We supply machines to contractors who thin steep, dense forest where a tractor with a cab is too wide and too dangerous. We want a remote-controlled forestry log skidder, worked by one person on foot.

1. Ten machines a year. This is a premium product: a day lost in the forest costs the owner more than a dearer part.
2. The builder is a small forestry-machine workshop that cuts, bends and welds steel. It cannot pay for dies, moulds or casting patterns.
3. Ready for work, at most 3,000 kg. At most 3.7 m long, 1.8 m wide and 1.6 m high.
4. A 65 hp diesel, and fuel for 5 hours at half load.
5. At least 7 km/h on the track. It must climb a 40 % skid trail empty.
6. It must turn inside a circle of 6.5 m and clear the ground by 240 mm. All wheels must keep contact when one stands on a 300 mm stump.
7. Main winch: 6 t on the first layer of rope, at 0.4 m/s or more, with a reach of 70 m. The rope may lead off up to 40 degrees to either side. The machine must stay put under that pull.
8. It must carry 1,000 kg of log butts at the rear while driving.
9. A second winch of 2 t at the front, so that the machine can recover itself.
10. Wheels must interchange with the first customer's trailers: tyres 400/60-15.5, six studs on a 170 mm circle. His crews keep their 8 mm choker chains.
11. Loss of the radio link, or any emergency stop on the machine, must bring everything to rest. No single fault may defeat this.
12. It works in mud, bark, rain and falling branches, and in summer at 35 °C. Daily oil and coolant checks must need no tools.

The designer's answer:

**What the numbers ask for**

I start at the brief's limit of 3,000 kg. On a 40 % trail the slope takes 29.4 kN x 0.37 = 10.9 kN, and soft ground, at a tenth of the weight, another 2.7 kN. The wheels must therefore push with about 14 kN. The main winch pulls 59 kN. Braked wheels on soil hold perhaps 0.6 x 29.4 = 18 kN, so brakes alone will never keep the machine in place. It has to dig itself in.

**Bending in the middle**

I compare three ways of steering. Skid steering drags four tyres sideways: 7.4 kN x 0.6 x 0.75 m x 4 = 13 kNm. Over a 1.17 m track that costs about 23 kN of wheel force, far more than the climb, and it tears up the trail. Steered front wheels fail on width. In a 6.5 m circle, at the full 1.8 m, the inner wheel turns about 50 degrees and leaves under 480 mm between the tyres. The engine with its auxiliaries takes about 500.

So the frame bends, 40 degrees each way, with the joint midway in a 1,500 wheelbase. The mid-axle radius is 750/tan 20° = 2.06 m, and the outermost chain runs at about 2.9 m.

A 300 mm stump tilts one axle by 15 degrees against the other. An axle swinging under a rigid frame would need 300 x sin 15° = 78 mm of free height at the rails, and would lift the engine by as much. I put a roll joint behind the steering joint instead, free over 20 degrees each way, and bolt both axles straight to the frames.

Two 50 mm pins stand 310 apart in sealed spherical plain bearings. If the winch's pull lifts the front wheels, about 1,300 kg hangs 0.75 m ahead of them: 9.6 kNm, or 31 kN a pin. The steering cylinder can add 56 kN to the upper one. That is 87 kN over two shear faces, or 22 MPa. The roll trunnion is 160 in diameter and runs in two bronze bushes, 50 long and 120 apart between centres. The same hanging weight loads the front one with about 110 kN, or 14 MPa.

Steel stops between horns of the yoke plate end the roll, so its torque passes no screw. A lifted axle gives 12.8 kN x 0.583 m = 7.5 kNm, or 19 kN on each of the two stops.

One 63/35 cylinder at 180 bar works on a 200 arm. Its weakest case is pulling into full lock, where the lever shrinks to 140: 38.8 kN x 0.14 = 5.4 kNm. Turning a braked axle on soil takes 12.8 kN x 0.6 x 0.583 = 4.5 kNm.

**One motor for four wheels**

Four hub motors in parallel would send their oil to the wheel that slips. I use one 60 cm³ piston motor, a 2:1 drop box, two bought 15:1 axles with locks, and a short cardan shaft that straddles the steering axis. At 480 Nm on the pinion the wheels push 480 x 15/0.463 = 15.6 kN over the chains. That asks 240 Nm of the motor, about 250 bar of the 350 available.

The winch gets a 28 cm³ pump of its own. At 59 kN and 0.5 m/s it needs 29.5 kW, or 63 l/min at 280 bar before losses. The gear pump for steering and lifting gives 26 l/min, which would mean 0.2 m/s.

**Holding still under six tonnes**

A pivoting shield at the rear has three duties: its spade anchors the machine, its plate keeps logs off the wheels, and it carries their butts. It swings 60 degrees down and puts the spade more than 100 mm into the soil.

The height of the rope then decides whether the front rears up. About the spade's edge the machine's weight resists with roughly 33 kNm (an estimate, with the mass centre near the steering joint). A rope outlet fixed high on the shield, 0.51 m over that edge, tips with 59 x 0.51 = 30 kNm, which leaves no real margin. So the outlet slides 250 mm along the shield. At the bottom it tips with 16 kNm, and at the top it holds the butts high for driving.

With the log uphill the rope can pull this carriage upward with about 49 kN. The 70/35 cylinder holds that with 49,000/2,886 mm² = 17 MPa, or 170 bar, on its rod side. Acetal shoes run dry in shimmed guides. The rope passes between two side rollers and then two level ones, all 100 in diameter and hardened. Their bearings sit at the roller ends, close to the cheeks, so even with the rope near one end the 40 mm axles see 49 kN x 30 mm, about 230 MPa.

Two 63/35 cylinders lift the shield. Their lever is shortest at the bottom: 77.6 kN x 0.161 = 12.5 kNm. A tonne at the outlet, up to 0.66 m from the pivot, takes 6.5 kNm, and the shield itself a little over 1.

**Made from plate and tube**

At ten a year, patterns for cast clevises would never pay. The frames are sawn S355 tube and cut plate up to 40 mm thick, welded, with the pivots bored. Covers are cut, folded or punched mild steel of 2 and 3 mm. The tank guard is aluminium tread plate. Pins are turned, hardened and ground 42CrMo4. The trunnion's dowel holes are reamed through yoke plate and retainer while they are screwed together, so those three stay a marked set. Engine, pumps, axles, winches, cylinders, valves and radio are bought.

**Oil and wires across the joint**

At full lock the corner of the hood comes within about 14 mm of the rear housing, so nothing may cross there at the side. The hoses rise inside the hood, arch through a window in its back, hang down the steering axis inside a steel hoop, and enter the rear housing through a grommet. On that axis, steering mostly twists them.

The right front pillar holds the receiver, the controller and the stop board, walled off from the fan's hot air. The left one holds the air cleaner. Three stop buttons and the receiver's two safety outputs form two channels, and each drive supply passes one relay of each channel. When either drops, pumps centre, spring brakes close and the engine stops.

**Building and servicing it**

The two frames and the yoke are welded first, then joined at the centre. Axles and cardan shaft follow, then cooler and power pack from above, the oil tank, covers and nose box, and last the main winch, fuel tank, shield and wheels. The lid has a hand latch and a gas spring. A ball lock pin, stowed in the steering arm, locks the steering joint for service and transport.

**Against the list**

- Volume and workshop: met; no piece needs a die, mould or pattern. Price: not costed.
- Mass: met, 2,600 kg. Size: met, about 3.33 m long, 1.61 m wide over the chains and 1.46 m high over the rain cap, with the chained front wheels on hard ground.
- Engine: met, 48 kW. Fuel: met by estimate; 46 l usable at about 7 l/h gives 6 hours.
- Speed: met, 300 deg/s x 0.437 m = 8.2 km/h. Climb: met in drive force, 15.6 kN against 14; grip to be tested.
- Turning circle: met, 5.8 m. Clearance: 266 mm at the lower pivot's grease nipple and 274 under the belly plates, on unloaded tyres; not shown until the tyre maker's loaded radius proves at most 26 mm of sag. Stump: met, 1,166 x sin 20° = 399 mm.
- Main winch: not shown; 59 kN at 0.5 m/s on the first layer leaves out losses, and the winch's maker must confirm 6 t at 0.4 m/s with this pump. On a full drum the pull falls to 40 kN. Reach: met with 80 m of rope. Side lead: met, 45 degrees. Staying put: open. At 2,600 kg the braked tyres hold 0.6 x 25.5 = 15 kN. Straight back, the spade must hold 59 - 15 = 44 kN; at 40 degrees the rope pulls 59 x sin 40° = 38 kN sideways, against 15 from the tyres. The spade needs side plates, and its hold and the force on the lift cylinders must be worked out, then tested in real soil.
- Butts: met, 1,000 kg; the lift has 12.5 kNm against about 8, and the front axle keeps 890 kg. Front winch: met on the first layer, 20 kN; about 11 on a full drum.
- Chokers: met, 12 mm slots and a keyhole hook. Wheels: tyres and studs as asked; the trailers' centre bore and rim offset (here 130 and 112 mm) must be asked of the customer.
- Stop circuit: two channels as drawn; a fault analysis must still prove that no single fault defeats them; to be tested.
- Mud, bark, rain, falling branches and cooling at 35 °C: to be tested, the cooling after a heat balance. Tool-free checks: met for coolant and hydraulic oil; the engine's dipstick isn't in the model yet, and must be placed and its reach under the lid tested.

Some weak spots stay open. The main rope breaks at 120 kN, only twice the pull. There is no level wind, and the rope runs up to 9 or 10 degrees askew, so a sprung roller has to keep the coil tight. The closing gap at the joint can crush a hand. Before release it needs warning signs on both sides: steer straight and stop the engine before reaching in, and fit the lock pin before working there. The model doesn't have these signs yet. Steering has no position sensor; the operator watches the machine. On hard ground the chained front wheels roll 6 % further per turn than the rear ones, and the shaft between the axles then makes the tyres slip; the chains must come off there, or the rear wheels get them too.

design.py (build123d, millimetres) builds the pieces and their assembly, and ends with product, the parts list, where each made piece names the folder of its shop programs. Its other words: bodies: what moves as one, the first standing still; joins: how the copies of a body hold; joints: a tree, each at 0 in the pose drawn; stops: copies that meet at the end of a range; loops: pins that close a linkage; couples: gears, screws, belts and cables; rolls: how it runs on the floor; cables: drawn only; order: each copy with the way it comes from, and how far; show: about six seconds of the product at work; along: threaded on before the wire is fixed; digs: goes into the ground; carries: the load of its use; yearly: how many are made in a year; spec: the ratings, loads, sizes and flows of such a product; drives: what moves each axis; tools: tool points with their payload; unit: two parts of one bought reducer or screw; tolerances: datums, sizes and fits that matter, by piece. Part 1 of 6:

FILE: design.py
"""Radio-controlled articulated log skidder, 65 hp.

x runs to the machine's left, y rearward, z up. Sizes count from the frame's datum, which lies on the steering axis, 425 under the axles.
Frame pieces keep the frame's datum, and are centred on their own origin in the way in which they repeat.
Shield pieces are drawn upright, with z = 0 at half the plate's height; their pivot is ARM_EYE. A pair of numbers is a span.
Screws from M10 are of class 10.9. Every screw without a nylon-insert nut is fitted with thread locker.
"""
import math

from build123d import *


# ---- Wheels and axles
WHEEL_R, TYRE_W, LUGS, LUG_H = 437, 400, 18, 34  # 400/60-15.5, 874 over the lugs, on all four wheels
CHAIN_CELLS, CHAIN_H = 12, 26  # the front wheels' chains, and how far they stand over the lugs
RIM_R, BEAD_R, RIM_W, BEAD_W = 212, 197, 370, 340  # rim 13.00 x 15.5
AXLE_Y, AXLE_Z, WHEEL_X = 750, 425, 583
DISC_X = (695, 703)
STUD_CIRCLE, HUB_PILOT = 170, 130
STUD_D, STUD_L, STUD_HOLE, BALL_SEAT = 18, 26, 21.5, (16, 27)  # DIN 74361 A, M18 x 1.5: radius and mouth of the nut's seat
AXLE_RATIO, DROP_RATIO = 15, 2
NOSE_OF_AXLE, DROP_BOX_Y = 190, 300  # from the axle's middle
CROSS_Y, CARDAN_FLANGE_Y, CARDAN_CIRCLE, CARDAN_PLUNGE = 120, 170, 84, (-18, 4)
MOTOR_AT = (145, 85)  # beside and above the pinion
SAE_A, SAE_B, SAE_5 = (82.55, 106.4), (101.6, 146), (314.3, 333.4)  # pilot and bolt spacing, SAE J744 and J617

# ---- Stock: tubes as width, height, wall
BEAM, POST, HEAVY_POST, BAR, SMALL_BAR = (50, 90, 8), (50, 40, 4), (50, 50, 6), (40, 40, 4), (30, 30, 4)
PANEL, COVER, WALL, CAP, STRIP, FACE, PLATE, HEAVY, LUG, CLEVIS, ARM, TONGUE, SLAB = 2, 3, 4, 5, 6, 8, 10, 12, 15, 20, 25, 30, 40
BEND_R = {PANEL: 2, COVER: 3, WALL: 5, FACE: 12, HEAVY: 25}
TREAD_BEND_R = 4
PITCH = {4: 0.7, 5: 0.8, 6: 1, 8: 1.25, 10: 1.5, 12: 1.75, 16: 2, 20: 2.5}
TAP_DRILL = {8: 6.8, 12: 10.2}
CLEAR = {4: 4.5, 5: 5.5, 6: 6.6, 8: 9, 10: 11, 12: 13.5, 16: 17.5, 20: 22}
VENT_D, VENT_PITCH = 9, 16
TREAD_PITCH, LENTIL = 50, (30, 4, 1.5)  # flat top and height of a tread-plate lentil

# ---- Both frames
HALF, RAIL_X, RAIL_IN = 300, 275, 250
RAIL_Z = (490, 580)
DECK = RAIL_Z[1]
RAIL_MID = sum(RAIL_Z) / 2
PAD_Z = RAIL_Z[0] - HEAVY
PAD_SIZE, PAD_BOLTS = (174, 184), [(x, y) for x in (-62, 62) for y in (-70, 70)]
KEEL_L, KEEL_IN, KEEL_Z, BELLY_Z = 350, RAIL_IN - LUG, (282, 570), 262
BELLY_RIB_Y, BELLY_RIB_H = (-85, 0, 85), 35
BELLY_BOLTS = [(y, 322) for y in (-110, 0, 110)]
HOOP_Z = 1305
PANEL_X = HALF - 6
BULKHEAD_Z = 690
GROMMET, INTAKE_GROMMET, BUNDLE_GROMMET = (22, 30), (47, 58), (92, 102)  # bore, and hole in the wall

# ---- Hoses across the centre joint
# They rise inside the hood, arch through its back, hang down the steering axis inside a hoop, and enter the rear housing about half-way up, well above the roll axis.
BUNDLE_Y, BUNDLE_TOP, BUNDLE_Z, BUNDLE_R = (-175, 25), 1125, 785, 90  # the bundle's middle line: both legs, crown, way out, and bends
MID_ROW, TOP_ROW = 14, 35  # oil hoses lie on both sides of that line, and fuel hoses and cables outermost
HOSE_WINDOW, EDGE_GUARD_L, HOOP_D, HOOP_R, HOSE_HOOP_Z = ((-88, 88), (712, 1190)), 430, 12, 104, 1000

# ---- Front frame and hood
FACE_Y, HOOD_END, FACE_HALF, FACE_TOP = -1320, -100, 540, 1270
BUMPER_HALF, BUMPER_Y = 555, -1305
POST_BACK = FACE_Y + POST[1]
HOOD_POST_Y = HOOD_END - POST[1] / 2
HOOD_RAIL_TOP, LID_TOP, RAIL_TAP = 1220, 1257, 11
SIDE_RAIL_X = HALF - SMALL_BAR[0] / 2
PILLAR_X, PILLAR_BACK, PILLAR_KNEE, PILLAR_FOOT, PILLAR_EAVE = 420, -1140, 780, (-1232, 566), 1222
PILLAR_TOP_SCREWS, PILLAR_SCREW_Z, PILLAR_SIDE_SCREW = (338, 518), 1252, (FACE_Y + 28, 1241)
PILLAR_REAR_SCREWS = [(519, z) for z in (800, 1180)]
LOOM_X, LOOM_Z, CROSS_WIRES = -275, (815, 875, 1030), (-1180, 1172)  # where cables leave the right pillar to the rear, and toward the left one
SIDE_Y = (PILLAR_BACK + 6, HOOD_END - POST[1] - 2)
SIDE_Z = (DECK + 2, HOOD_RAIL_TOP - SMALL_BAR[1] - 2)
STRIP_W = 30
STRIP_Z = (DECK + STRIP_W / 2, HOOD_RAIL_TOP - SMALL_BAR[1] - STRIP_W / 2)
SIDE_SCREW_Y, NOTCH_SCREW = (-1080, -640, -165), (-1020, 1010)  # the last holds the right panel under the silencer
SILENCER_CUT = (-690, 1050)
HANDLE_AT, HANDLE_SPAN, HANDLE_H = (-255, 1130), 110, 34
LID_HANDLE_AT, LID_HANDLE_SPAN, LID_HANDLE_H = (262, -620), 120, 55
GRILLE_Y, GRILLE_HALF = FACE_Y + 4, RAIL_IN - 2
GRILLE_SCREW_X, UPPER_GRILLE_Z, LOWER_GRILLE_Z = 234, (1245,), (612, 657)
GRILLE_TAB_Z = DECK + 16
GRILLE_SEAM, GRILLE_WAIST, GRILLE_EAR = 691, (230, 1084), (200, 950)  # behind the nose box: the upper grille is narrowed to pass its lugs, and has two more screws
NOSE_HOSES = [(-205, z) for z in (825, 875)]
LID_Y, LID_PIVOT, LID_OPEN = (PILLAR_BACK + 8, HOOD_END - POST[1] - 4), (-HALF - 7, HOOD_RAIL_TOP + 1), 70
HINGE_Y, HINGE_SCREWS, HINGE_SCREW_Z = (-1075, -280), (-15, 15), (1203, 1240)
BUFFER_Y = (-1000, -560)
STAY_Y, STAY_FOOT, STAY_HEAD = LID_Y[1] - HEAVY - 10, (-115, 985), (-190, 1225)
LATCH_AT, LATCH_TRAVEL, LATCH_TAB_X = (-780, 1236), 9, (277, 283)
COWL_SCREW_Y = (-1255, -1170)
SKID_Y, SKID_BOLT_Y = (-1270, -915), (-1230, -950)
FRONT_WALL_Y = (-190, -170)
TOWER_HALF, TOWER_TOP, TOWER_GUSSET_X = 105, 672, 70
GUSSET_LEG = (24, 64)  # how far a gusset stands in front of the tower beam, and reaches down it

# ---- Engine bay
CRANK_Z, FLYWHEEL_Y, BELL_Y = 800, -555, -535
TRAVEL_PUMP_L, WINCH_PUMP_L, GEAR_PUMP_L, PTO = 225, 190, 95, (190, -800, 790)  # from their flanges; the gear pump sits on the engine's side drive
MOUNT_H, FOOT = 40, 12
COOLER_MOUNT, FRONT_MOUNT, REAR_MOUNT = (210, -1165, 572), (210, -1020, 572), (218, -540, 710)  # bases of the left ones; the power pack balances at y = -770
BEARER_REACH = RAIL_IN - FRONT_MOUNT[0]
COOLER_X, COOLER_Y, COOLER_TOP = (-170, 242), (-1300, -1220), HOOD_RAIL_TOP - MOUNT_H
COOLER_LOW, COOLER_STUD_Y = COOLER_MOUNT[2] + MOUNT_H + FOOT, -1235
COOLER_STUDS, COOLER_CAP = [(x, COOLER_STUD_Y) for x in (-110, 190)], (40, COOLER_STUD_Y)
COOLER_WALL_Y, COOLER_GAP, COOLER_SEAL_W = (-1291, -1287), RAIL_IN - COOLER_X[1], 15
COOLER_OPENING = ((COOLER_X[0] - COOLER_GAP, RAIL_IN), (COOLER_LOW - COOLER_GAP, COOLER_TOP + COOLER_GAP))
FAN_AT, FAN_D, FAN_Y = (36, 960), 380, -1191
BATTERY_X, BATTERY_Y, BATTERY_H, STRAP_X = (112, 285), (-455, -149), 205, 190
BATTERY_TOP, BATTERY_PAD = DECK + STRIP + BATTERY_H, 3
STRAP_SCREW_Y = (BATTERY_Y[0] - 21, BATTERY_Y[1] + 21)
EARTH_SCREW = (135, STRAP_SCREW_Y[0])
OIL_TANK = ((-262, 262), (-480, -232), (960, HOOD_RAIL_TOP))
OIL_TANK_SCREW_Y, OIL_FILLER = (-450, -250), (150, -340)
OIL_RETURNS, OIL_FILTER, OIL_DRAIN, BAFFLE_TOP = [(-195, -450), (-170, -290)], (-90, -340), (225, -265), 1150  # the returns bring the pumps' case oil and the valves' leak oil
OIL_SUCTIONS = [(200, -372), (208, -450)]  # charge pump, gear pump
FILLER_HOLE, FILTER_HOLE, PORT_BORES, PORT_L, COCK_HOLE, COCK_L = 50, 110, (24, 14), 16, 19, 50
FILTER_Z, FILTER_FLANGE, FILTER_CIRCLE = HOOD_RAIL_TOP + WALL + FACE, (158, 6), 140
FLANGE_SEAL, FLANGE_GROOVE = (116, 3), (4, 2.3)  # O-ring ISO 3601; width and depth of its groove
SOCKET_HOLE, FILTER_SPIGOT, FILTER_SEAL, FILTER_SEAL_Z = 34, 25, (20, 3), OIL_TANK[2][0] - 5  # O-ring ISO 3601: bore and cord
STAND_PIPE = (32, 25, 20, 33)  # outside, bore, and its length under and in the tank
VALVE_AT, VALVE_BOLTS = (-175, 820), [(x, z) for x in (-55, 10) for z in (-65, 65)]
ISOLATOR_AT, ISOLATOR_SCREWS = (200, -522), (-28, 28)  # under the lid, far from the centre joint
CLEANER_Y, CLEANER_Z, CLEANER_BOLTS, CLEANER_OUTLET = -1228, (790, 1070), (840, 1020), (312, -1182, 1105)
INTAKE_Y, INTAKE_Z, ANTENNA_AT = (-1292, -1168), range(990, 1101, 22), (476, 1175)
BOX_Z, BOX_SIZE, BOARD_SIZE = 875, (180, 180, 60), (140, 130, 1.6)
BOX_BOLTS = [(x, z) for x in (-72, 72) for z in (-40, 40)]
BOX_LID_SCREWS = [(x, z) for x in (-82, 82) for z in (-82, 82)]
BOARD_HOLES = [(x, y) for x in (-63, 0, 63) for y in (-58, 58)]
TERMINAL_X, TERMINAL_PITCH = 50, 5.08
TERMINALS = [(-52, 2), (-40, 4), (-18, 4), (4, 4), (26, 6)]  # first pole's place and poles: supply, front button, rear buttons, controller, receiver
BOARD_STAND, GLAND_Z = 12, (-60, -30, 0, 30, 60)
CONTROLLER_Z, RECEIVER_Z, UNIT_BOLT_X = 1030, 1145, 68
FRONT_BUTTON_AT, REAR_BUTTON_AT, BUTTON_HOLE = (-1230, 1165), (278, 1265), 22.3  # on the left pillar and on both corners of the tank guard; IEC 60947-5-1 hole

# ---- Exhaust
SILENCER_AT, SILENCER_Y, SILENCER_D = (-395, 1160), (-1110, -765), 130
CLAMP_Y, CLAMP_BOLT_Z, GUARD_BOLT_Y = (-990, -840), 1203, (-1065, -915, -790)
GUARD_Y, GUARD_HALF, GUARD_FLAT = (-1124, -745), 88, 40
PIPE_D, PIPE_WALL, PIPE_BEND, PIPE_LEAD, PIPE_TOP = 50, 2, 75, 80, 1320
PIPE_Y = SILENCER_Y[1] + PIPE_BEND

# ---- Nose box and front winch
NOSE_HALF, NOSE_Y, NOSE_Z = 260, (-1630, FACE_Y - PLATE), (695, 1078)
NOSE_IN = NOSE_HALF - SMALL_BAR[0]
NOSE_FRAME_Y = (NOSE_Y[0] + SMALL_BAR[1] / 2, NOSE_Y[1] - SMALL_BAR[1] / 2)
NOSE_OPEN_Y = (NOSE_Y[0] + SMALL_BAR[1], NOSE_Y[1] - SMALL_BAR[1])
NOSE_OPEN_Z = (NOSE_Z[0] + SMALL_BAR[1], NOSE_Z[1] - SMALL_BAR[1])
NOSE_LUG_Z, NOSE_FACE, NOSE_FLOOR = (722, 1052), NOSE_Y[0] + 4, (710, 720)
NOSE_COVER_SCREWS = [(y, 745) for y in (-1580, -1380)]
NOSE_TOP, NOSE_WINDOW = NOSE_Z[1] - 2, ((-216, -150), (-1540, -1440))
GRIP_AT, GRIP_SPAN, GRIP_H, GRIP_D, GRIP_BEND = (120, -1480), 110, 22, 8, 12
POST_SLEEVE = (20, 3)  # diameter and wall
GUIDE_X, GUIDE_GAP = 52, 145
GUIDE_IN = (GUIDE_X - GUIDE_GAP / 2, GUIDE_X + GUIDE_GAP / 2)
NOSE_SCREW_X, NOSE_SCREW_Z = ((-212, -78), (153, 212)), (743, 1030)
RAMP_TOP, RAMP_L, RAMP_LEAN, RAMP_SCREWS = (NOSE_Y[0] - 10, 1070), 232, 17, (-52, 0, 52)
ROLLER_Y, ROLLER_Z, ROLLER_D, ROLLER_L = -1694, (762, 822), 45, 140
AXLE_D, AXLE_L, AXLE_WASHER = 20, GUIDE_GAP + 2 * PLATE, (8.4, 24, 2)  # ISO 7093
ROLLER_BUSH = (20, 25, 30, 32, 2)  # bore, seat, length, flange and its thickness
ROLLER_SEAL, AXLE_GREASE_Z = (ROLLER_BUSH[3], 3), 32  # O-ring round each flange; where the grease leaves the axle, between the bushes
FRONT_DRUM = (GUIDE_X, -1480, 850)
FRONT_WINCH_BOLTS = [(x, y) for x in (-95, 95) for y in (-60, 60)]

# ---- Centre joint
STEER_RANGE, ROLL_RANGE = 40, 20
PIVOT_Z = (310, 620)
GE50 = (50, 75, 35, 28)  # ISO 12240-1: bore, outside, inner and outer ring's width
CLEVIS_GAP, PIVOT_R = 36, 62
STEER_ARM, STEER_BASE_Y = 200, -620
LOCK_PIN_D, LOCK_HOLE, LOCK_AT, LOCK_STOWED = 20, 21, (0, -75), (-130, 20)  # for service and transport the pin goes through clevis and tongue
YOKE_Y, YOKE_HALF, YOKE_Z = (120 - SLAB, 120), 115, (280, 650)
TRUNNION_D, TRUNNION_BORE, TRUNNION_FLANGE, TRUNNION_CIRCLE = 160, 120, (220, 20), 190
ROLL_BUSH = (TRUNNION_D, 176, 50, 196, 5)
HOUSING_D, HOUSING_L, HOUSING_FLANGE, HOUSING_CIRCLE = 200, 170, (260, 15), 230
HOUSING_Y = YOKE_Y[1] + TRUNNION_FLANGE[1] + ROLL_BUSH[4]
END_PLAY, HOUSING_SEAT, DOWEL = 0.5, HOUSING_D + 0.2, (10, 30)
TRUNNION_END = HOUSING_Y + HOUSING_L + ROLL_BUSH[4] + END_PLAY
RETAINER_CIRCLE, TRUNNION_ANGLES, TRUNNION_DOWEL_ANGLE = 140, (30, 54), 12  # from the level; the screws leave room for the tongues' welds
ROLL_STOP_X, ROLL_STOP_W, HORN_REACH = (180, 180 + TONGUE), (70, 110), (162, 212)  # the stop's width at tip and root; the horn's face, along its radius
STEER_BUSH = (30, 36, TONGUE, 0, 0)
RUNNING, CLOSE, PRESS, LEAD_IN = 0.08, 0.03, 0.06, 1  # play off a pin in a bush and in a bearing, interference of a bearing, chamfer of a bore

# ---- Pins: diameter, grip, and how far the pin stands out of it. A hinge pin is short, so that its cap clamps the bearing's inner ring.
# On the others the cap seats on the pin and leaves the joint free; a flat on the head keeps them from turning.
EYE_GAP, ARM_GAP = 40, BEAM[0]
HINGE_PIN, SHIELD_PIN, CYLINDER_PIN = (GE50[0], CLEVIS_GAP + 2 * CLEVIS, -2.5), (40, ARM_GAP + 2 * HEAVY, 0.5), (30, EYE_GAP + 2 * LUG, 0.5)
PIN_HEAD, PIN_RIM, PIN_FLAT, PIN_TAP, PIN_STOP = 8, 12, 1, 22, (12, 28)

# ---- Rear frame and housing
HOUSE_Y, HOUSE_TOP, REAR_RAIL_END = (130, 680), 1060, 835
HOUSE_POST_Y = (HOUSE_Y[0] + POST[1] / 2, HOUSE_Y[1] - HEAVY_POST[1] / 2)
HOUSE_OPEN_Y = (HOUSE_Y[0] + POST[1], HOUSE_Y[1] - HEAVY_POST[1])
HOUSE_MID = sum(HOUSE_OPEN_Y) / 2
HOUSE_STRIP_Z = (DECK + STRIP_W / 2, HOUSE_TOP - SMALL_BAR[1] - STRIP_W / 2)
HOUSE_SCREW_Y = (HOUSE_OPEN_Y[0] + 25, HOUSE_OPEN_Y[1] - 25)
REAR_WALL_Y = (HOUSING_Y + HOUSING_FLANGE[1], HOUSING_Y + HOUSING_L - CLEVIS - 3)
TANK_GUARD_Z, GUARD_SCREW_Y, GUARD_SCREW_Z = (1032, 1320), [HOUSE_MID + y for y in (-180, -60, 60, 180)], 1045
HOLDER_X, HOLDER_Y, HOLDER_Z, HOLDER_LIP = -470, (185, 520), (1062, 1185), 42
FUEL_TANK = ((-262, 262), (190, 630), (HOUSE_TOP + WALL, 1285))
FUEL_TANK_SCREW_Y, FUEL_FILLER = [HOUSE_MID + y for y in (-200, 0, 200)], (150, 290)
FUEL_RETURN, FUEL_FEED, FUEL_DRAIN, HAND_HOLE = (70, 225), (0, 225), (190, 225), ((-50, 220), (940, 1050))
PICKUP_D, PICKUP_WALL, PICKUP_BEND, PICKUP_TOP, PICKUP_MOUTH = 18, 1.5, 36, 90, 16  # heights over the deck's underside
PICKUP_REACH, FUEL_BAFFLE_Y, FUEL_BAFFLE_H = sum(FUEL_TANK[1]) / 2 - FUEL_FEED[1], (340, 480), 170
BED_Y, BED_TOP, DRUM = (300, HOUSE_OPEN_Y[1] - 4), DECK + CLEVIS, (0, 460, 775)
WINCH_BOLTS = [(x, y) for x in (-190, 190) for y in (-120, 120)]
ROPE_D, COIL_R = 11, 145
PRESSURE_ROLLER = (60, 216, -50)  # diameter, length, and its angle about the drum

# ---- Shield and rope outlet
SHIELD_PIVOT, ARM_EYE, BOSS_R = (900, 490), (-30, -35), 42
SHIELD_TILT, SHIELD_RANGE = 42, (-60, 6)  # at its lowest the spade is 115 in the ground
SHIELD_Y, SHIELD_H, SHIELD_HALF, SHIELD_TOP_HALF, SHIELD_SHOULDER = 340, 350, 700, 540, 80
SHIELD_BACK, SHIELD_FRAME_Y, SHIELD_FRAME_HALF, CHEEK_WINDOW = SHIELD_Y + HEAVY, SHIELD_Y - BEAM[0], RAIL_X - ARM / 2, (695, 600)
SPADE_L, SPADE_ANGLE = 220, 45
WEAR_EDGE, WEAR_EDGE_OUT = (90, 12), 20
CHAIN_SLOTS, CHAIN_SLOT, SHACKLE_HOLE = (365, 440, 495), (12, 45), (565, 195, 26)
ROPE_SLOT, EAR_SLOT = ((-32, 32), (-165, 296)), (130, -38)
SPADE_BEAM, SPADE_BEAM_HALF, SHIELD_POST_Z = (34, 34 + BEAM[1]), 640, (-325, 298)
WING_RIB_Z, WING_RIB_X, WING_RIB_H = (280, 150), (545, 625), (70, 20)  # heights and outer ends of both ribs; depth over the arm and at the end
ARM_BOSS, ARM_BOSS_L = (80, 18), ARM_GAP - 5  # diameter and wall as sawn
ARM_BUSH = (SHIELD_PIN[0], 48, 21, 64, 2)
LIFT_X, LIFT_BASE, LIFT_EYE = 215, (716, 990), (250, -30)
OUTLET_TRAVEL, CARRIAGE_HALF, CARRIAGE_Z, CARRIAGE_WINDOW = 250, 175, (-55, 320), ((-30, 30), (50, 295))
SHOE_L, SHOE_DEPTH, SHOE_WALL, SHOE_NOTCH, SHOE_Z = 120, 28, 5, 4, (20, 245)
SHOE_SINK, SHOE_TAP = (10.6, 0.8), 10  # for ISO 10642 M4: the sink's mouth, and how far the head lies under the running face; thread in the carriage
WAY_X, WAY_W, WAY_Z, WAY_SHIM = 202, 50, (CARRIAGE_Z[0] - OUTLET_TRAVEL, CARRIAGE_Z[1]), 1
WAY_BOLTS, WAY_SINK = [(0, 110 * k - 275) for k in range(6)], 27  # from the way's middle; for ISO 10642 M12
# The rope passes between two side rollers and then between two level ones, and may leave up to 45 degrees to either side
OUTLET_ROLLER_D, OUTLET_ROLLER_L, OUTLET_ROLLER_BORE, OUTLET_NIP, OUTLET_GAP = 100, 244, 63, 16, 250
SIDE_ROLLERS_AT, LEVEL_ROLLERS_AT = (431, 140), (534, 45)  # y and z of each pair's middle
OUTLET_WINDOW, OUTLET_AXLE_PLAY = ((405, 465), (100, 200)), 0.05  # bark falls out through the cheeks
SL04, SUPPORT_WASHER = (40, 68, 38, 37), (40, 50, 2.5)  # SL04 5008: bore, outside, inner and outer ring's width; DIN 988
OUTLET_RAM, EAR_Z, RAM_SEAT_Z = (102, 296), (217, 217 + SLAB), (EAR_SLOT[1] - SLAB, EAR_SLOT[1])
RAM_BOLTS, RAM_FORK = [(s * 48, s * 26) for s in (-1, 1)], 42

# ---- Cylinders
RAM_D, RAM_BORE, ROD_D, EYE_D, PISTON, RAM_BASE = 73, 63, 35, 60, 40, 57
OUTLET_D, OUTLET_BORE = 80, 70  # at 180 bar its rod side holds 52 kN; the rope pulls the carriage up with 49 kN at most

LEFT, RIGHT, REAR, FRONT, UP, DOWN = (1, 0, 0), (-1, 0, 0), (0, 1, 0), (0, -1, 0), (0, 0, 1), (0, 0, -1)
SIDES = (-1, 1)  # right, left
CUT = Mode.SUBTRACT


def turned(point, angle, about=(0, 0)):
    """A point of a plane, turned anticlockwise."""
    u, v, a = point[0] - about[0], point[1] - about[1], math.radians(angle)
    return about[0] + u * math.cos(a) - v * math.sin(a), about[1] + u * math.sin(a) + v * math.cos(a)


def ring(d, count, first=0, about=(0, 0)):
    return [turned((about[0] + d / 2, about[1]), first + 360 * k / count, about) for k in range(count)]


def on_shield(y, z, lift=0):
    """Where a point of the shield lies on the machine, as (y, z)."""
    return turned((SHIELD_PIVOT[0] + y - ARM_EYE[0], SHIELD_PIVOT[1] + z - ARM_EYE[1]), SHIELD_TILT + lift, SHIELD_PIVOT)


# Pin to pin: closed, as it stands, open
STEER_RAM = tuple(math.dist((-STEER_ARM, STEER_BASE_Y), turned((-STEER_ARM, 0), a)) for a in (STEER_RANGE, 0, -STEER_RANGE))
LIFT_RAM = tuple(math.dist(LIFT_BASE, on_shield(*LIFT_EYE, a)) for a in (SHIELD_RANGE[1], 0, SHIELD_RANGE[0]))
STAY = tuple(math.dist(STAY_FOOT, turned(STAY_HEAD, a, LID_PIVOT)) for a in (0, 0, LID_OPEN))


# ---------------------------------------------------------------- Sketches and features
def mid(size, at=0):
    return at - size / 2, at + size / 2


def span(start, size):
    return tuple(sorted((start, start + size)))


def both_sides(half):
    return [*half, *((-c[0], *c[1:]) for c in half[::-1])]


def outline(*corners):
    """A polygon; a third number rounds that corner."""
    points, runs = [Vector(c[0], c[1]) for c in corners], []
    for k, (p, c) in enumerate(zip(points, corners)):
        back, on = (points[k - 1] - p).normalized(), (points[(k + 1) % len(points)] - p).normalized()
        r, half = c[2] if len(c) > 2 else 0, math.radians(back.get_angle(on)) / 2
        lead = r / math.tan(half)
        runs.append((p + back * lead, p + (back + on).normalized() * (r / math.sin(half) - r), p + on * lead) if r else (p, None, p))
    edges = []
    for (start, crown, end), following in zip(runs, runs[1:] + runs[:1]):
        if crown is not None:
            edges.append(Edge.make_three_point_arc(start, crown, end))
        if (following[0] - end).length > 1e-6:
            edges.append(Edge.make_line(end, following[0]))
    return Face(Wire(edges))


def rect(u, v, r=0):
    return outline((u[0], v[0], r), (u[1], v[0], r), (u[1], v[1], r), (u[0], v[1], r))


def circle(d, at=(0, 0)):
    return Wire.make_circle(d / 2, Plane(origin=(*at, 0)))


def hexagon(across_flats):
    return outline(*ring(across_flats / math.cos(math.pi / 6), 6))


def belt(*circles):
    """The outline drawn tight round circles (u, v, radius), which are given anticlockwise."""
    normals = [math.atan2(b[1] - a[1], b[0] - a[0]) - math.acos((a[2] - b[2]) / math.dist(a[:2], b[:2])) for a, b in zip(circles, circles[1:] + circles[:1])]
    rim = lambda c, a: Vector(c[0] + c[2] * math.cos(a), c[1] + c[2] * math.sin(a))
    edges = []
    for k, c in enumerate(circles):
        start, end = normals[k - 1], normals[k]
        if c[2]:
            edges.append(Edge.make_three_point_arc(rim(c, start), rim(c, start + (end - start) % math.tau / 2), rim(c, end)))
        edges.append(Edge.make_line(rim(c, end), rim(circles[(k + 1) % len(circles)], end)))
    return Face(Wire(edges))


def folded(t, *path, r=None):
    """The section of a folded sheet: path is one face, and the metal lies to its left."""
    r, points = r or BEND_R[t], [Vector(*p) for p in path]
    ways = [(b - a).normalized() for a, b in zip(points, points[1:])]
    near, far = [], []
    for p, a, b in zip(points, ways[:1] + ways, ways + ways[-1:]):
        turn, q = a.cross(b).Z, p + Vector(-a.Y - b.Y, a.X + b.X) * (t / (1 + a.dot(b)))
        radii = (0, 0) if abs(turn) < 1e-9 else (r + t, r) if turn > 0 else (r, r + t)
        near.append((p.X, p.Y, radii[0]))
        far.append((q.X, q.Y, radii[1]))
    return outline(*near, *far[::-1])


def prism(axis, along, sketch, mode=Mode.ADD):
    """Extrudes a sketch along an axis. It is drawn in (y, z) for X, (x, z) for Y and (x, y) for Z."""
    way, plane = {"X": (LEFT, Plane.YZ), "Y": (REAR, Plane.XZ), "Z": (UP, Plane.XY)}[axis]
    faces = [Pos(Vector(way) * along[0]) * (plane * f) for f in (sketch if isinstance(sketch, list) else [sketch])]
    extrude(faces, amount=along[1] - along[0], dir=way, mode=mode)


def block(x, y, z, r=0, axis="Z", mode=Mode.ADD):
    along, u, v = {"X": (x, y, z), "Y": (y, x, z), "Z": (z, x, y)}[axis]
    prism(axis, along, rect(u, v, r), mode)


def rods(axis, along, d, centres=((0, 0),), mode=Mode.ADD):
    prism(axis, along, [Face(circle(d, at)) for at in centres], mode)


def holes(axis, along, d, centres=((0, 0),)):
    rods(axis, along, d, centres, CUT)


def blind_threads(axis, mouth, depth, d, centres=((0, 0),)):
    """Tapped so deep from mouth, and drilled three pitches deeper."""
    holes(axis, span(mouth, depth), d, centres)
    holes(axis, span(mouth, depth + math.copysign(3 * PITCH[d], depth)), round(d - PITCH[d] + 0.01, 1), centres)


def spin(axis, *profile, at=(0, 0, 0), mode=Mode.ADD):
    """Revolves a profile of (along, radius[, corner radius]) about an axis through at."""
    way, across = {"X": (LEFT, UP), "Y": (REAR, LEFT), "Z": (UP, REAR)}[axis]
    revolve(Plane(at, way, across) * outline(*profile), Axis(at, way), mode=mode)


def bore(axis, along, d, at=(0, 0), blind=False):
    """A bored hole with a lead-in at both mouths; a blind one ends on a shoulder at along[0]."""
    (a, b), r = along, d / 2
    floor = [(a, r)] if blind else [(a, r + LEAD_IN), (a + LEAD_IN, r)]
    spin(axis, (a, 0), *floor, (b - LEAD_IN, r), (b, r + LEAD_IN), (b, 0), at={"X": (0, *at), "Y": (at[0], 0, at[1]), "Z": (*at, 0)}[axis], mode=CUT)


def tube(axis, along, section, at=(0, 0)):
    w, h, wall = section
    prism(axis, along, Face(rect(mid(w, at[0]), mid(h, at[1]), wall).outer_wire(), [rect(mid(w - 2 * wall, at[0]), mid(h - 2 * wall, at[1])).outer_wire()]))


def vent_field(u, v):
    """Staggered holes, centred in the spans: the first centre, the pitches and the counts."""
    rise = round(VENT_PITCH * math.sqrt(3) / 2, 1)
    columns, rows = int((u[1] - u[0] - VENT_PITCH / 2) // VENT_PITCH) + 1, int((v[1] - v[0]) // rise) + 1
    return ((sum(u) - (columns - 0.5) * VENT_PITCH) / 2, (sum(v) - (rows - 1) * rise) / 2), (VENT_PITCH, rise), (columns, rows)


def perforated(sheet, fields, screws, keep_clear=(), others=()):
    """A face with its vent holes and M6 screw holes; no vent lies near a screw or in keep_clear (u span, v span)."""
    (u0, v0), (du, dv), (columns, rows) = vent_field(*fields)
    centres = [(u0 + (i + j % 2 / 2) * du, v0 + j * dv) for j in range(rows) for i in range(columns)]
    centres = [c for c in centres if all(math.dist(c, s) > 13 for s in screws) and not any(u[0] < c[0] < u[1] and v[0] < c[1] < v[1] for u, v in keep_clear)]
    return Face(sheet.outer_wire(), [*(circle(VENT_D, c) for c in centres), *(circle(CLEAR[6], c) for c in screws), *others])


def tread(*fields):
    """Embosses staggered rows of lentils, alternately slanted, on faces given as (plane of the outer face, columns, rows); the plate is rolled with them"""
    length, width, height = LENTIL
    foot = rect(mid(length + 2 * height), mid(width + 2 * height), width / 2 + height)
    lentil = Solid.extrude_taper(foot, Vector(0, 0, height), 45)
    places = [plane.location * Pos((i + j % 2 / 2 - (columns - 1) / 2) * TREAD_PITCH, (j - (rows - 1) / 2) * TREAD_PITCH / 2) * Rot(0, 0, 45 + 90 * (j % 2))
              for plane, columns, rows in fields for j in range(rows) for i in range(columns - j % 2)]
    add([at * lentil for at in places])
    add([at * Pos(0, 0, -COVER) * lentil for at in places], mode=CUT)


# ---------------------------------------------------------------- Pieces of both frames
def make_beam_cap():
    with BuildPart() as p:
        block(mid(BEAM[0]), mid(BEAM[1]), (0, CAP), BEAM[2])
    return p.part


def mitred_bar(half, section):
    """A cross bar on z = 0 whose ends fall at 45 degrees; with its caps it is 2 x half long."""
    end, h = half - COVER * math.sqrt(2), section[1]
    with BuildPart() as p:
        tube("X", (-end, end), section, (0, h / 2))
        prism("Y", mid(2 * h), outline((-end, 0), (end, 0), (end - h, h), (h - end, h)), Mode.INTERSECT)
    return p.part


def mitre_cap(section):
    with BuildPart() as p:
        block(mid(section[1] * math.sqrt(2) - COVER), mid(section[0]), (0, COVER), section[2])
    return p.part


def make_bar_cap():
    return mitre_cap(BAR)


def make_hoop_bar():
    return mitred_bar(HALF, BAR)


def make_hoop_post():
    with BuildPart() as p:
        tube("Z", (0, HOOP_Z - DECK), POST)
    return p.part


def make_axle_pad():
    with BuildPart() as p:
        block(mid(PAD_SIZE[0]), mid(PAD_SIZE[1]), (0, HEAVY), 15)
        holes("Z", (0, HEAVY), CLEAR[16], PAD_BOLTS)
    return p.part


def make_keel():
    with BuildPart() as p:
        block(mid(LUG), mid(KEEL_L), KEEL_Z, 3, "X")
        holes("X", mid(LUG), 10, BELLY_BOLTS)
    return p.part


def make_belly_plate():
    x, top = RAIL_IN + FACE, BELLY_BOLTS[0][1] + 25
    with BuildPart() as p:
        prism("Y", mid(KEEL_L - 30), folded(FACE, (-x, top), (-x, BELLY_Z), (x, BELLY_Z), (x, top)))
        holes("X", (-x, x), CLEAR[10], BELLY_BOLTS)
        holes("Z", span(BELLY_Z, FACE), 30, [(s * 150, s * BELLY_RIB_Y[2] / 2) for s in SIDES])  # drains
    return p.part


def make_belly_rib():
    """Three of them let the belly plate carry an axle's load on a stump."""
    x, top = KEEL_IN - 5, BELLY_RIB_H
    with BuildPart() as p:
        prism("Y", mid(HEAVY), outline(*both_sides([(x, 0), (x, top / 2, 5), (x - 50, top, 20)])))
    return p.part


def body_wall(top, window):
    """The wall between a hoop's posts. It carries a valve block."""
    with BuildPart() as p:
        block((-RAIL_IN, RAIL_IN), mid(WALL), (BULKHEAD_Z, top), 2, "Y")
        block(window[0], mid(WALL), window[1], 20, "Y", CUT)
        holes("Y", mid(WALL), CLEAR[8], [(VALVE_AT[0] + x, VALVE_AT[1] + z) for x, z in VALVE_BOLTS])
    return p.part


# ---------------------------------------------------------------- Front frame
def make_front_rail():
    with BuildPart() as p:
        tube("Y", (POST_BACK, HOOD_END - CAP), BEAM, (0, RAIL_MID))
        holes("Z", span(RAIL_Z[0], BEAM[2]), 8, [(0, y) for y in SKID_BOLT_Y])
    return p.part


def make_bumper():
    with BuildPart() as p:
        tube("X", (-BUMPER_HALF, BUMPER_HALF), BEAM)
    return p.part


def make_tower_beam():
    with BuildPart() as p:
        tube("X", (-KEEL_IN, KEEL_IN), BEAM)
    return p.part


def make_front_post():
    with BuildPart() as p:
        tube("Z", (DECK, FACE_TOP), POST)
        holes("Y", mid(POST[1]), POST_SLEEVE[0], [(0, z) for z in NOSE_LUG_Z])
    return p.part


def make_post_sleeve():
    """Driven in and welded; it keeps the nose box's bolt from crushing the post."""
    with BuildPart() as p:
        rods("Y", mid(POST[1]), POST_SLEEVE[0])
        holes("Y", mid(POST[1]), POST_SLEEVE[0] - 2 * POST_SLEEVE[1])
    return p.part


def make_top_bar():
    return mitred_bar(FACE_HALF, BAR)


def hood_rail(top_holes, side_holes):
    """A solid bar, so that its screws have their length of thread."""
    z, w = HOOD_RAIL_TOP, SMALL_BAR[0]
    with BuildPart() as p:
        block(mid(w), (POST_BACK, HOOD_END - POST[1]), span(z, -w))
        blind_threads("Z", z, -RAIL_TAP, 6, [(0, y) for y in (*COWL_SCREW_Y, *OIL_TANK_SCREW_Y, *top_holes)])
        if side_holes:
            blind_threads("X", -w / 2, RAIL_TAP, 6, side_holes)
    return p.part


def make_right_hood_rail():
    return hood_rail((), [*((y + dy, HINGE_SCREW_Z[0]) for y in HINGE_Y for dy in HINGE_SCREWS), *((y, CLAMP_BOLT_Z) for y in CLAMP_Y)])


def make_left_hood_rail():
    return hood_rail(BUFFER_Y, ())


def make_hood_strip():
    with BuildPart() as p:
        block(mid(STRIP), SIDE_Y, mid(STRIP_W), 2, "X")
        holes("X", mid(STRIP), 6, [(y, 0) for y in SIDE_SCREW_Y])
    return p.part


def make_grille_strip():
    """Drawn for the left side and turned round for the right."""
    half, ear = RAIL_IN - GRILLE_SCREW_X, (GRILLE_EAR[0] - GRILLE_SCREW_X, GRILLE_EAR[1])
    with BuildPart() as p:
        block((-half, half), mid(STRIP), (DECK + 4, FACE_TOP - 4), 2, "Y")
        block((ear[0] - 12, 0), mid(STRIP), mid(STRIP_W, ear[1]), 8, "Y")
        holes("Y", mid(STRIP), 6, [ear, *((0, z) for z in UPPER_GRILLE_Z + LOWER_GRILLE_Z)])
    return p.part


def make_grille_tab():
    with BuildPart() as p:
        prism("Y", (0, STRIP), outline((-30, DECK), (30, DECK), (30, DECK + STRIP_W, 8), (-30, DECK + STRIP_W, 8)))
        holes("Y", (0, STRIP), 6, [(0, GRILLE_TAB_Z)])
    return p.part


def make_pillar_strip():
    at = sum(PILLAR_TOP_SCREWS) / 2
    with BuildPart() as p:
        block(mid(212), (0, FACE), (FACE_TOP - 34, FACE_TOP), 2, "Y")
        holes("Y", (0, FACE), 8, [(x - at, PILLAR_SCREW_Z) for x in PILLAR_TOP_SCREWS])
    return p.part


def make_pillar_tab():
    y, z = PILLAR_SIDE_SCREW
    with BuildPart() as p:
        block(mid(FACE), (FACE_Y + COVER + FACE, y + 12), mid(22, z), 2, "X")
        holes("X", mid(FACE), 8, [PILLAR_SIDE_SCREW])
    return p.part


def make_panel_tab():
    y, z = NOTCH_SCREW
    with BuildPart() as p:
        prism("X", mid(STRIP), belt((PILLAR_BACK, z - 50, 0), (y, z, 12), (PILLAR_BACK, z - 5, 0)))
        holes("X", mid(STRIP), 6, [NOTCH_SCREW])
    return p.part


def pillar_back(side, bolts, drains):
    """Floor, back and sloping roof of a pillar. The foot slants to clear the tyre's chain."""
    x, wall = span(side * HALF, side * (FACE_HALF - HALF - 7)), span(PILLAR_BACK, -WALL)
    with BuildPart() as p:
        prism("X", x, folded(WALL, (POST_BACK, PILLAR_FOOT[1]), PILLAR_FOOT, (PILLAR_BACK, PILLAR_KNEE), (PILLAR_BACK, PILLAR_EAVE), (FACE_Y + 13, FACE_TOP - 4)))
        holes("Y", wall, CLEAR[6], [*bolts, *((side * x, z) for x, z in PILLAR_REAR_SCREWS)])
        holes("Z", span(PILLAR_FOOT[1], WALL), 16, [(side * PILLAR_X + x, POST_BACK + 20) for x in drains])
    return p.part


def make_right_pillar_back():
    """It reaches in over the rail, so that the cables have room to turn. Outside air enters by the drains, and leaves under the roof."""
    (y, z), wall, rail = PILLAR_FOOT, span(PILLAR_BACK, -WALL), HOOD_RAIL_TOP - SMALL_BAR[1]
    on_rail = (y + (PILLAR_BACK - y) * (DECK - z) / (PILLAR_KNEE - z), DECK)
    with BuildPart() as p:
        add(pillar_back(-1, [*((x - PILLAR_X, BOX_Z + z) for x, z in BOX_BOLTS), *((s * UNIT_BOLT_X - PILLAR_X, z) for s in SIDES for z in (CONTROLLER_Z, RECEIVER_Z))], range(-80, 81, 40)))
        prism("X", (-HALF, -RAIL_IN), folded(WALL, on_rail, (PILLAR_BACK, PILLAR_KNEE), (PILLAR_BACK, rail)))
        block((SMALL_BAR[0] - HALF, -RAIL_IN), wall, (rail, HOOD_RAIL_TOP))
        holes("Y", wall, GROMMET[1], [(LOOM_X, z) for z in LOOM_Z])
    return p.part


def make_left_pillar_back():
    return pillar_back(1, [*((PILLAR_X, z) for z in CLEANER_BOLTS), ANTENNA_AT], [0])


def make_right_pillar_wall():
    """It keeps the fan's hot air from the receiver, the controller and the stop board."""
    x, front, low = span(-RAIL_IN, WALL), COOLER_WALL_Y[1], COOLER_MOUNT[2]
    with BuildPart() as p:
        prism("X", x, outline((front + 14, low), (PILLAR_BACK, low), (PILLAR_BACK, HOOD_RAIL_TOP), (front, HOOD_RAIL_TOP), (front, low + 14)))
        holes("X", x, GROMMET[1], [CROSS_WIRES])
    return p.part


def make_left_pillar_wall():
    """It keeps the fan's hot air from the air cleaner."""
    x = span(HALF, -WALL)
    with BuildPart() as p:
        block(x, (POST_BACK, PILLAR_BACK), (DECK, HOOD_RAIL_TOP - SMALL_BAR[1]), 2, "X")
        holes("X", x, GROMMET[1], [CROSS_WIRES])
        holes("X", x, INTAKE_GROMMET[1], [CLEANER_OUTLET[1:]])
    return p.part


def make_cooler_wall():
    """With the left post it frames the cooler, so that the fan draws outside air only."""
    (right, left), (low, high) = COOLER_OPENING
    with BuildPart() as p:
        prism("Y", COOLER_WALL_Y, outline((-RAIL_IN, DECK), (left, DECK), (left, low), (right, low), (right, high), (left, high), (left, FACE_TOP), (-RAIL_IN, FACE_TOP)))
        holes("Y", COOLER_WALL_Y, GROMMET[1], NOSE_HOSES)
    return p.part


def make_front_bulkhead():
    x, low, shoulder = KEEL_IN, BELLY_Z + FACE + 1, KEEL_Z[1]
    half = [(x, low, 15), (x, shoulder), (TOWER_HALF, shoulder, 10), (TOWER_HALF, TOWER_TOP, 10)]
    with BuildPart() as p:
        prism("Y", FRONT_WALL_Y, outline(*half, *((-c[0], *c[1:]) for c in half[::-1])))
        holes("Y", FRONT_WALL_Y, 124, [(0, AXLE_Z)])
    return p.part


def make_tower_gusset():
    """It sits on the tower beam like a saddle, and leads the upper pivot's pull into the beam's front wall."""
    y, front, (reach, drop) = FRONT_WALL_Y[0], FRONT_WALL_Y[0] - BEAM[0], GUSSET_LEG
    with BuildPart() as p:
        prism("X", mid(CLEVIS), outline((front - 8, DECK - drop), (front, DECK - drop), (front, DECK, 3), (y - 8, DECK), (y, DECK + 8), (y, TOWER_TOP - 8), (y - 12, TOWER_TOP - 8), (front - reach, DECK + 12, 20)))
    return p.part


def make_clevis_plate():
    half = TOWER_HALF - 15
    with BuildPart() as p:
        prism("Z", mid(CLEVIS), belt((-half, FRONT_WALL_Y[1], 0), (half, FRONT_WALL_Y[1], 0), (0, 0, PIVOT_R)))
        bore("Z", mid(CLEVIS), HINGE_PIN[0])
        holes("Z", mid(CLEVIS), LOCK_HOLE, [LOCK_AT])
    return p.part


def mount_stand(x, foot, head):
    """It stands on a rail, and carries a rear mount's bearer; foot and head are where its front edge begins and ends."""
    rear, top = REAR_MOUNT[1] + 48, REAR_MOUNT[2] + 6
    with BuildPart() as p:
        prism("X", x, outline((foot, DECK), (rear, DECK), (rear, top, 3), (head, top, 10)))
    return p.part


def make_steering_anchor():
    return mount_stand(span(-REAR_MOUNT[0] - BEARER_REACH, -ARM), STEER_BASE_Y - 130, STEER_BASE_Y - 40)


def make_mount_post():
    return mount_stand(span(REAR_MOUNT[0] + BEARER_REACH, LUG), REAR_MOUNT[1] - 80, REAR_MOUNT[1] - 52)


def cylinder_lug(reach, half):
    """The pin lies on the origin, the welded edge at x = -reach."""
    with BuildPart() as p:
        prism("Z", mid(LUG), belt((-reach, -half, 0), (0, 0, 32), (-reach, half, 0)))
        bore("Z", mid(LUG), CYLINDER_PIN[0])
    return p.part


def make_steering_lug():
    return cylinder_lug(REAR_MOUNT[0] + BEARER_REACH - STEER_ARM, 48)


def make_engine_bearer():
    with BuildPart() as p:
        prism("Z", (-PLATE, 0), belt((BEARER_REACH, -45, 0), (BEARER_REACH, 45, 0), (0, 0, 36)))
        holes("Z", (-PLATE, 0), CLEAR[10])
    return p.part


def make_battery_tray():
    x, y = BATTERY_X, (STRAP_SCREW_Y[0] - 14, STRAP_SCREW_Y[1] + 14)
    with BuildPart() as p:
        prism("Z", span(DECK, STRIP), outline((x[0] - 4, y[0], 10), (x[1] + 2, y[0], 10), (x[1] + 2, BATTERY_Y[1], 3), (RAIL_IN - 15, BATTERY_Y[1], 5), (RAIL_IN - 15, y[1], 10), (x[0] - 4, y[1], 10)))
        holes("Z", span(DECK, STRIP), 6, [EARTH_SCREW, *((STRAP_X, y) for y in STRAP_SCREW_Y)])
    return p.part


def make_battery_stop():
    with BuildPart() as p:
        block(mid(WALL), mid(200, sum(BATTERY_Y) / 2), span(DECK + STRIP, 22), 2, "X")
    return p.part


def make_battery_strap():
    (y0, y1), low = BATTERY_Y, DECK + STRIP
    top = BATTERY_TOP + BATTERY_PAD
    with BuildPart() as p:
        prism("X", mid(36, STRAP_X), folded(COVER, (y0 - 34, low), (y0 - 0.2, low), (y0 - 0.2, top), (y1 + 0.2, top), (y1 + 0.2, low), (y1 + 34, low)))
        holes("Z", span(low, COVER), CLEAR[6], [(STRAP_X, y) for y in STRAP_SCREW_Y])
    return p.part


def make_hood_back():
    return body_wall(LID_TOP, HOSE_WINDOW)


def make_hose_hoop():
    """It is bent about the steering axis, and keeps the hoses out of the gap that closes between the frames."""
    wall = HOOD_END - POST[2]
    with BuildPart() as p:
        with BuildLine() as way:
            Line((-HOOP_R, wall), (-HOOP_R, 0))
            ThreePointArc((-HOOP_R, 0), (0, HOOP_R), (HOOP_R, 0))
            Line((HOOP_R, 0), (HOOP_R, wall))
        with BuildSketch(Plane((-HOOP_R, wall, 0), z_dir=REAR)):
            Circle(HOOP_D / 2)
        sweep(path=way.line)
    return p.part

def make_stay_foot():
    with BuildPart() as p:
        rods("Y", (STAY_Y + 10, HOOD_END - POST[2] - WALL), 30, [STAY_FOOT])
        blind_threads("Y", STAY_Y + 10, 16, 8, [STAY_FOOT])
    return p.part


def make_latch_tab():
    y, z = LATCH_AT
    with BuildPart() as p:
        prism("X", LATCH_TAB_X, belt((y - 25, HOOD_RAIL_TOP, 0), (y + 25, HOOD_RAIL_TOP, 0), (y, z, 13)))
        holes("X", LATCH_TAB_X, 7.5, [(y, z)])
    return p.part


def make_skid_plate():
    z = span(RAIL_Z[0], -PLATE)
    with BuildPart() as p:
        block((-HALF, HALF), SKID_Y, z, 20)
        holes("Z", z, CLEAR[8], [(s * RAIL_X, y) for s in SIDES for y in SKID_BOLT_Y])
        holes("Z", z, 60, [(0, -1035)])  # under the oil drain
    return p.part


# ---------------------------------------------------------------- Covers of the hood
def pillar(side):
    path = [(HALF + 3, FACE_Y), (FACE_HALF, FACE_Y), (FACE_HALF, PILLAR_BACK + COVER), (FACE_HALF - 34, PILLAR_BACK + COVER)]
    bend, top = BEND_R[COVER] + COVER, FACE_TOP - 2
    with BuildPart() as p:
        prism("Z", (DECK + 1, top), folded(COVER, *((side * x, y) for x, y in path[::side])))
        wing, rear = span(side * HALF, side * HALF), PILLAR_BACK + COVER
        prism("X", wing, outline((FACE_Y + 2 * bend, top), (rear - 2 * bend, PILLAR_EAVE + 3), (rear, PILLAR_EAVE + 3), (rear, top)), CUT)
        prism("X", wing, outline((PILLAR_FOOT[0] + 6, DECK), (rear, DECK), (rear, PILLAR_KNEE + 10), (rear - bend - 1, PILLAR_KNEE + 10), (rear - bend - 1, PILLAR_KNEE - 20)), CUT)
        holes("Y", span(FACE_Y, COVER), CLEAR[8], [(side * x, PILLAR_SCREW_Z) for x in PILLAR_TOP_SCREWS])
        holes("Y", span(PILLAR_BACK, COVER), CLEAR[6], [(side * x, z) for x, z in PILLAR_REAR_SCREWS])
        holes("X", wing, CLEAR[8], [PILLAR_SIDE_SCREW])
        if side > 0:
            holes("X", span(FACE_HALF, -COVER), BUTTON_HOLE, [FRONT_BUTTON_AT])
            prism("X", span(FACE_HALF, -COVER), [rect(INTAKE_Y, mid(12, z), 6) for z in INTAKE_Z], CUT)  # the engine's air, away from the hood's hot sides
    return p.part


def make_right_pillar():
    return pillar(-1)


def make_left_pillar():
    return pillar(1)


def side_screws(side):
    return [(y, z) for y in SIDE_SCREW_Y for z in STRIP_Z if side > 0 or y > SILENCER_CUT[0] or z < SILENCER_CUT[1]] + ([NOTCH_SCREW] if side < 0 else [])


HANDLE_SCREWS = [(y, HANDLE_AT[1]) for y in mid(HANDLE_SPAN, HANDLE_AT[0])]
LID_HANDLE_SCREWS = [(LID_HANDLE_AT[0], y) for y in mid(LID_HANDLE_SPAN, LID_HANDLE_AT[1])]


def side_panel(side):
    (y0, y1), (z0, z1), (cut_y, cut_z) = SIDE_Y, SIDE_Z, SILENCER_CUT
    notch = [(cut_y, z1), (cut_y, cut_z), (y0, cut_z)] if side < 0 else [(y0, z1)]
    clear = [((y0, cut_y + 12), (cut_z - 12, z1))] if side < 0 else []
    with BuildPart() as p:
        prism("X", mid(PANEL), perforated(outline((y0, z0), (y1, z0), (y1, z1), *notch), ((y0 + 12, y1 - 12), (z0 + 12, z1 - 12)), side_screws(side) + HANDLE_SCREWS, clear))
    return p.part


def make_right_side_panel():
    return side_panel(-1)


def make_left_side_panel():
    return side_panel(1)


UPPER_GRILLE_SCREWS = both_sides([GRILLE_EAR, *((GRILLE_SCREW_X, z) for z in UPPER_GRILLE_Z)])
LOWER_GRILLE_SCREWS = [*both_sides([(GRILLE_SCREW_X, z) for z in LOWER_GRILLE_Z]), (0, GRILLE_TAB_Z)]


def make_upper_grille():
    """It is drawn out upward from behind the nose box; a corner is left open for the front winch's hoses."""
    (low, top), (waist, shoulder), notch = (GRILLE_SEAM + 1, FACE_TOP - 2), GRILLE_WAIST, (NOSE_HOSES[1][0] + 20, NOSE_HOSES[1][1] + 30)
    sheet = outline((notch[0], low), (waist, low), *both_sides([(waist, shoulder), (GRILLE_HALF, shoulder), (GRILLE_HALF, top)]), (-waist, notch[1]), notch)
    clear = [((-HALF, notch[0] + 10), (low, notch[1] + 10)), *((span(s * (waist - 10), s * 30), (low, shoulder + 10)) for s in SIDES)]
    with BuildPart() as p:
        prism("Y", (0, PANEL), perforated(sheet, (mid(2 * GRILLE_HALF - 44), (low + 14, top - 20)), UPPER_GRILLE_SCREWS, clear))
    return p.part


def make_lower_grille():
    z = (DECK + 2, GRILLE_SEAM - 1)
    with BuildPart() as p:
        prism("Y", (0, PANEL), perforated(rect((-GRILLE_HALF, GRILLE_HALF), z), (mid(2 * GRILLE_HALF - 44), (z[0] + 24, z[1] - 14)), LOWER_GRILLE_SCREWS))
    return p.part


def make_cowl():
    """It holds the cooler's top mounts, and the filler cap stands through it."""
    with BuildPart() as p:
        prism("X", (3 - HALF, HALF - 3), folded(COVER, (POST_BACK + 2, HOOD_RAIL_TOP), (LID_Y[0] - 4, HOOD_RAIL_TOP), (LID_Y[0] - 4, LID_TOP)))
        holes("Z", span(HOOD_RAIL_TOP, COVER), CLEAR[6], [(s * SIDE_RAIL_X, y) for s in SIDES for y in COWL_SCREW_Y])
        holes("Z", span(HOOD_RAIL_TOP, COVER), CLEAR[10], COOLER_STUDS)
        holes("Z", span(HOOD_RAIL_TOP, COVER), 66, [COOLER_CAP])
    return p.part


def make_lid():
    low = LID_PIVOT[1] + 1
    with BuildPart() as p:
        prism("Y", LID_Y, folded(COVER, (HALF, low), (HALF, LID_TOP), (-HALF, LID_TOP), (-HALF, low)))
        holes("X", span(-HALF, COVER), CLEAR[6], [(y + dy, HINGE_SCREW_Z[1]) for y in HINGE_Y for dy in HINGE_SCREWS])
        holes("X", span(HALF, -COVER), CLEAR[12], [LATCH_AT])
        holes("Z", span(LID_TOP, -COVER), CLEAR[6], LID_HANDLE_SCREWS)
    return p.part


def make_stay_lug():
    (x, z), y = STAY_HEAD, span(STAY_Y + 10, HEAVY)
    with BuildPart() as p:
        prism("Y", y, belt((x, z, 13), (x + 30, LID_TOP - COVER, 0), (x - 30, LID_TOP - COVER, 0)))
        holes("Y", y, 8, [STAY_HEAD])
    return p.part


def make_heat_guard():
    """Five faces of an octagon round the silencer, slotted to let the heat out."""
    (x, z), h, f = SILENCER_AT, GUARD_HALF, GUARD_FLAT
    path = [(x + f, z + h), (x - f, z + h), (x - h, z + f), (x - h, z - f), (x - f, z - h), (x + f, z - h)]
    slots = [GUARD_Y[0] + 26 + k * 46 for k in range(8)]
    with BuildPart() as p:
        prism("Y", GUARD_Y, folded(PANEL, *path))
        for k, (a, b) in enumerate(zip(path, path[1:])):
            across = Vector(b[0] - a[0], 0, b[1] - a[1]).normalized()
            face = Plane(((a[0] + b[0]) / 2, 0, (a[1] + b[1]) / 2), across, across.cross(Vector(REAR)))
            rows = (-24, -12, 12, 24) if k == 2 else (-18, -6, 6, 18)
            extrude([face * rect(mid(6, u), mid(36, y), 3) for u in rows for y in slots], amount=PANEL + 1, both=True, mode=CUT)
        holes("X", span(x - h, PANEL), CLEAR[6], [(y, z) for y in GUARD_BOLT_Y])
    return p.part


def make_heat_baffle():
    """Bright sheet across the guard's front end. It shades the pillar that holds the receiver, and air rises on both its faces."""
    h, f, r = GUARD_HALF, GUARD_FLAT, BEND_R[PANEL] + PANEL
    with BuildPart() as p:
        prism("Y", (-PANEL, 0), outline(*((*turned(corner, a), r) for a in (0, 90, 180, 270) for corner in ((h, f), (f, h)))))
    return p.part
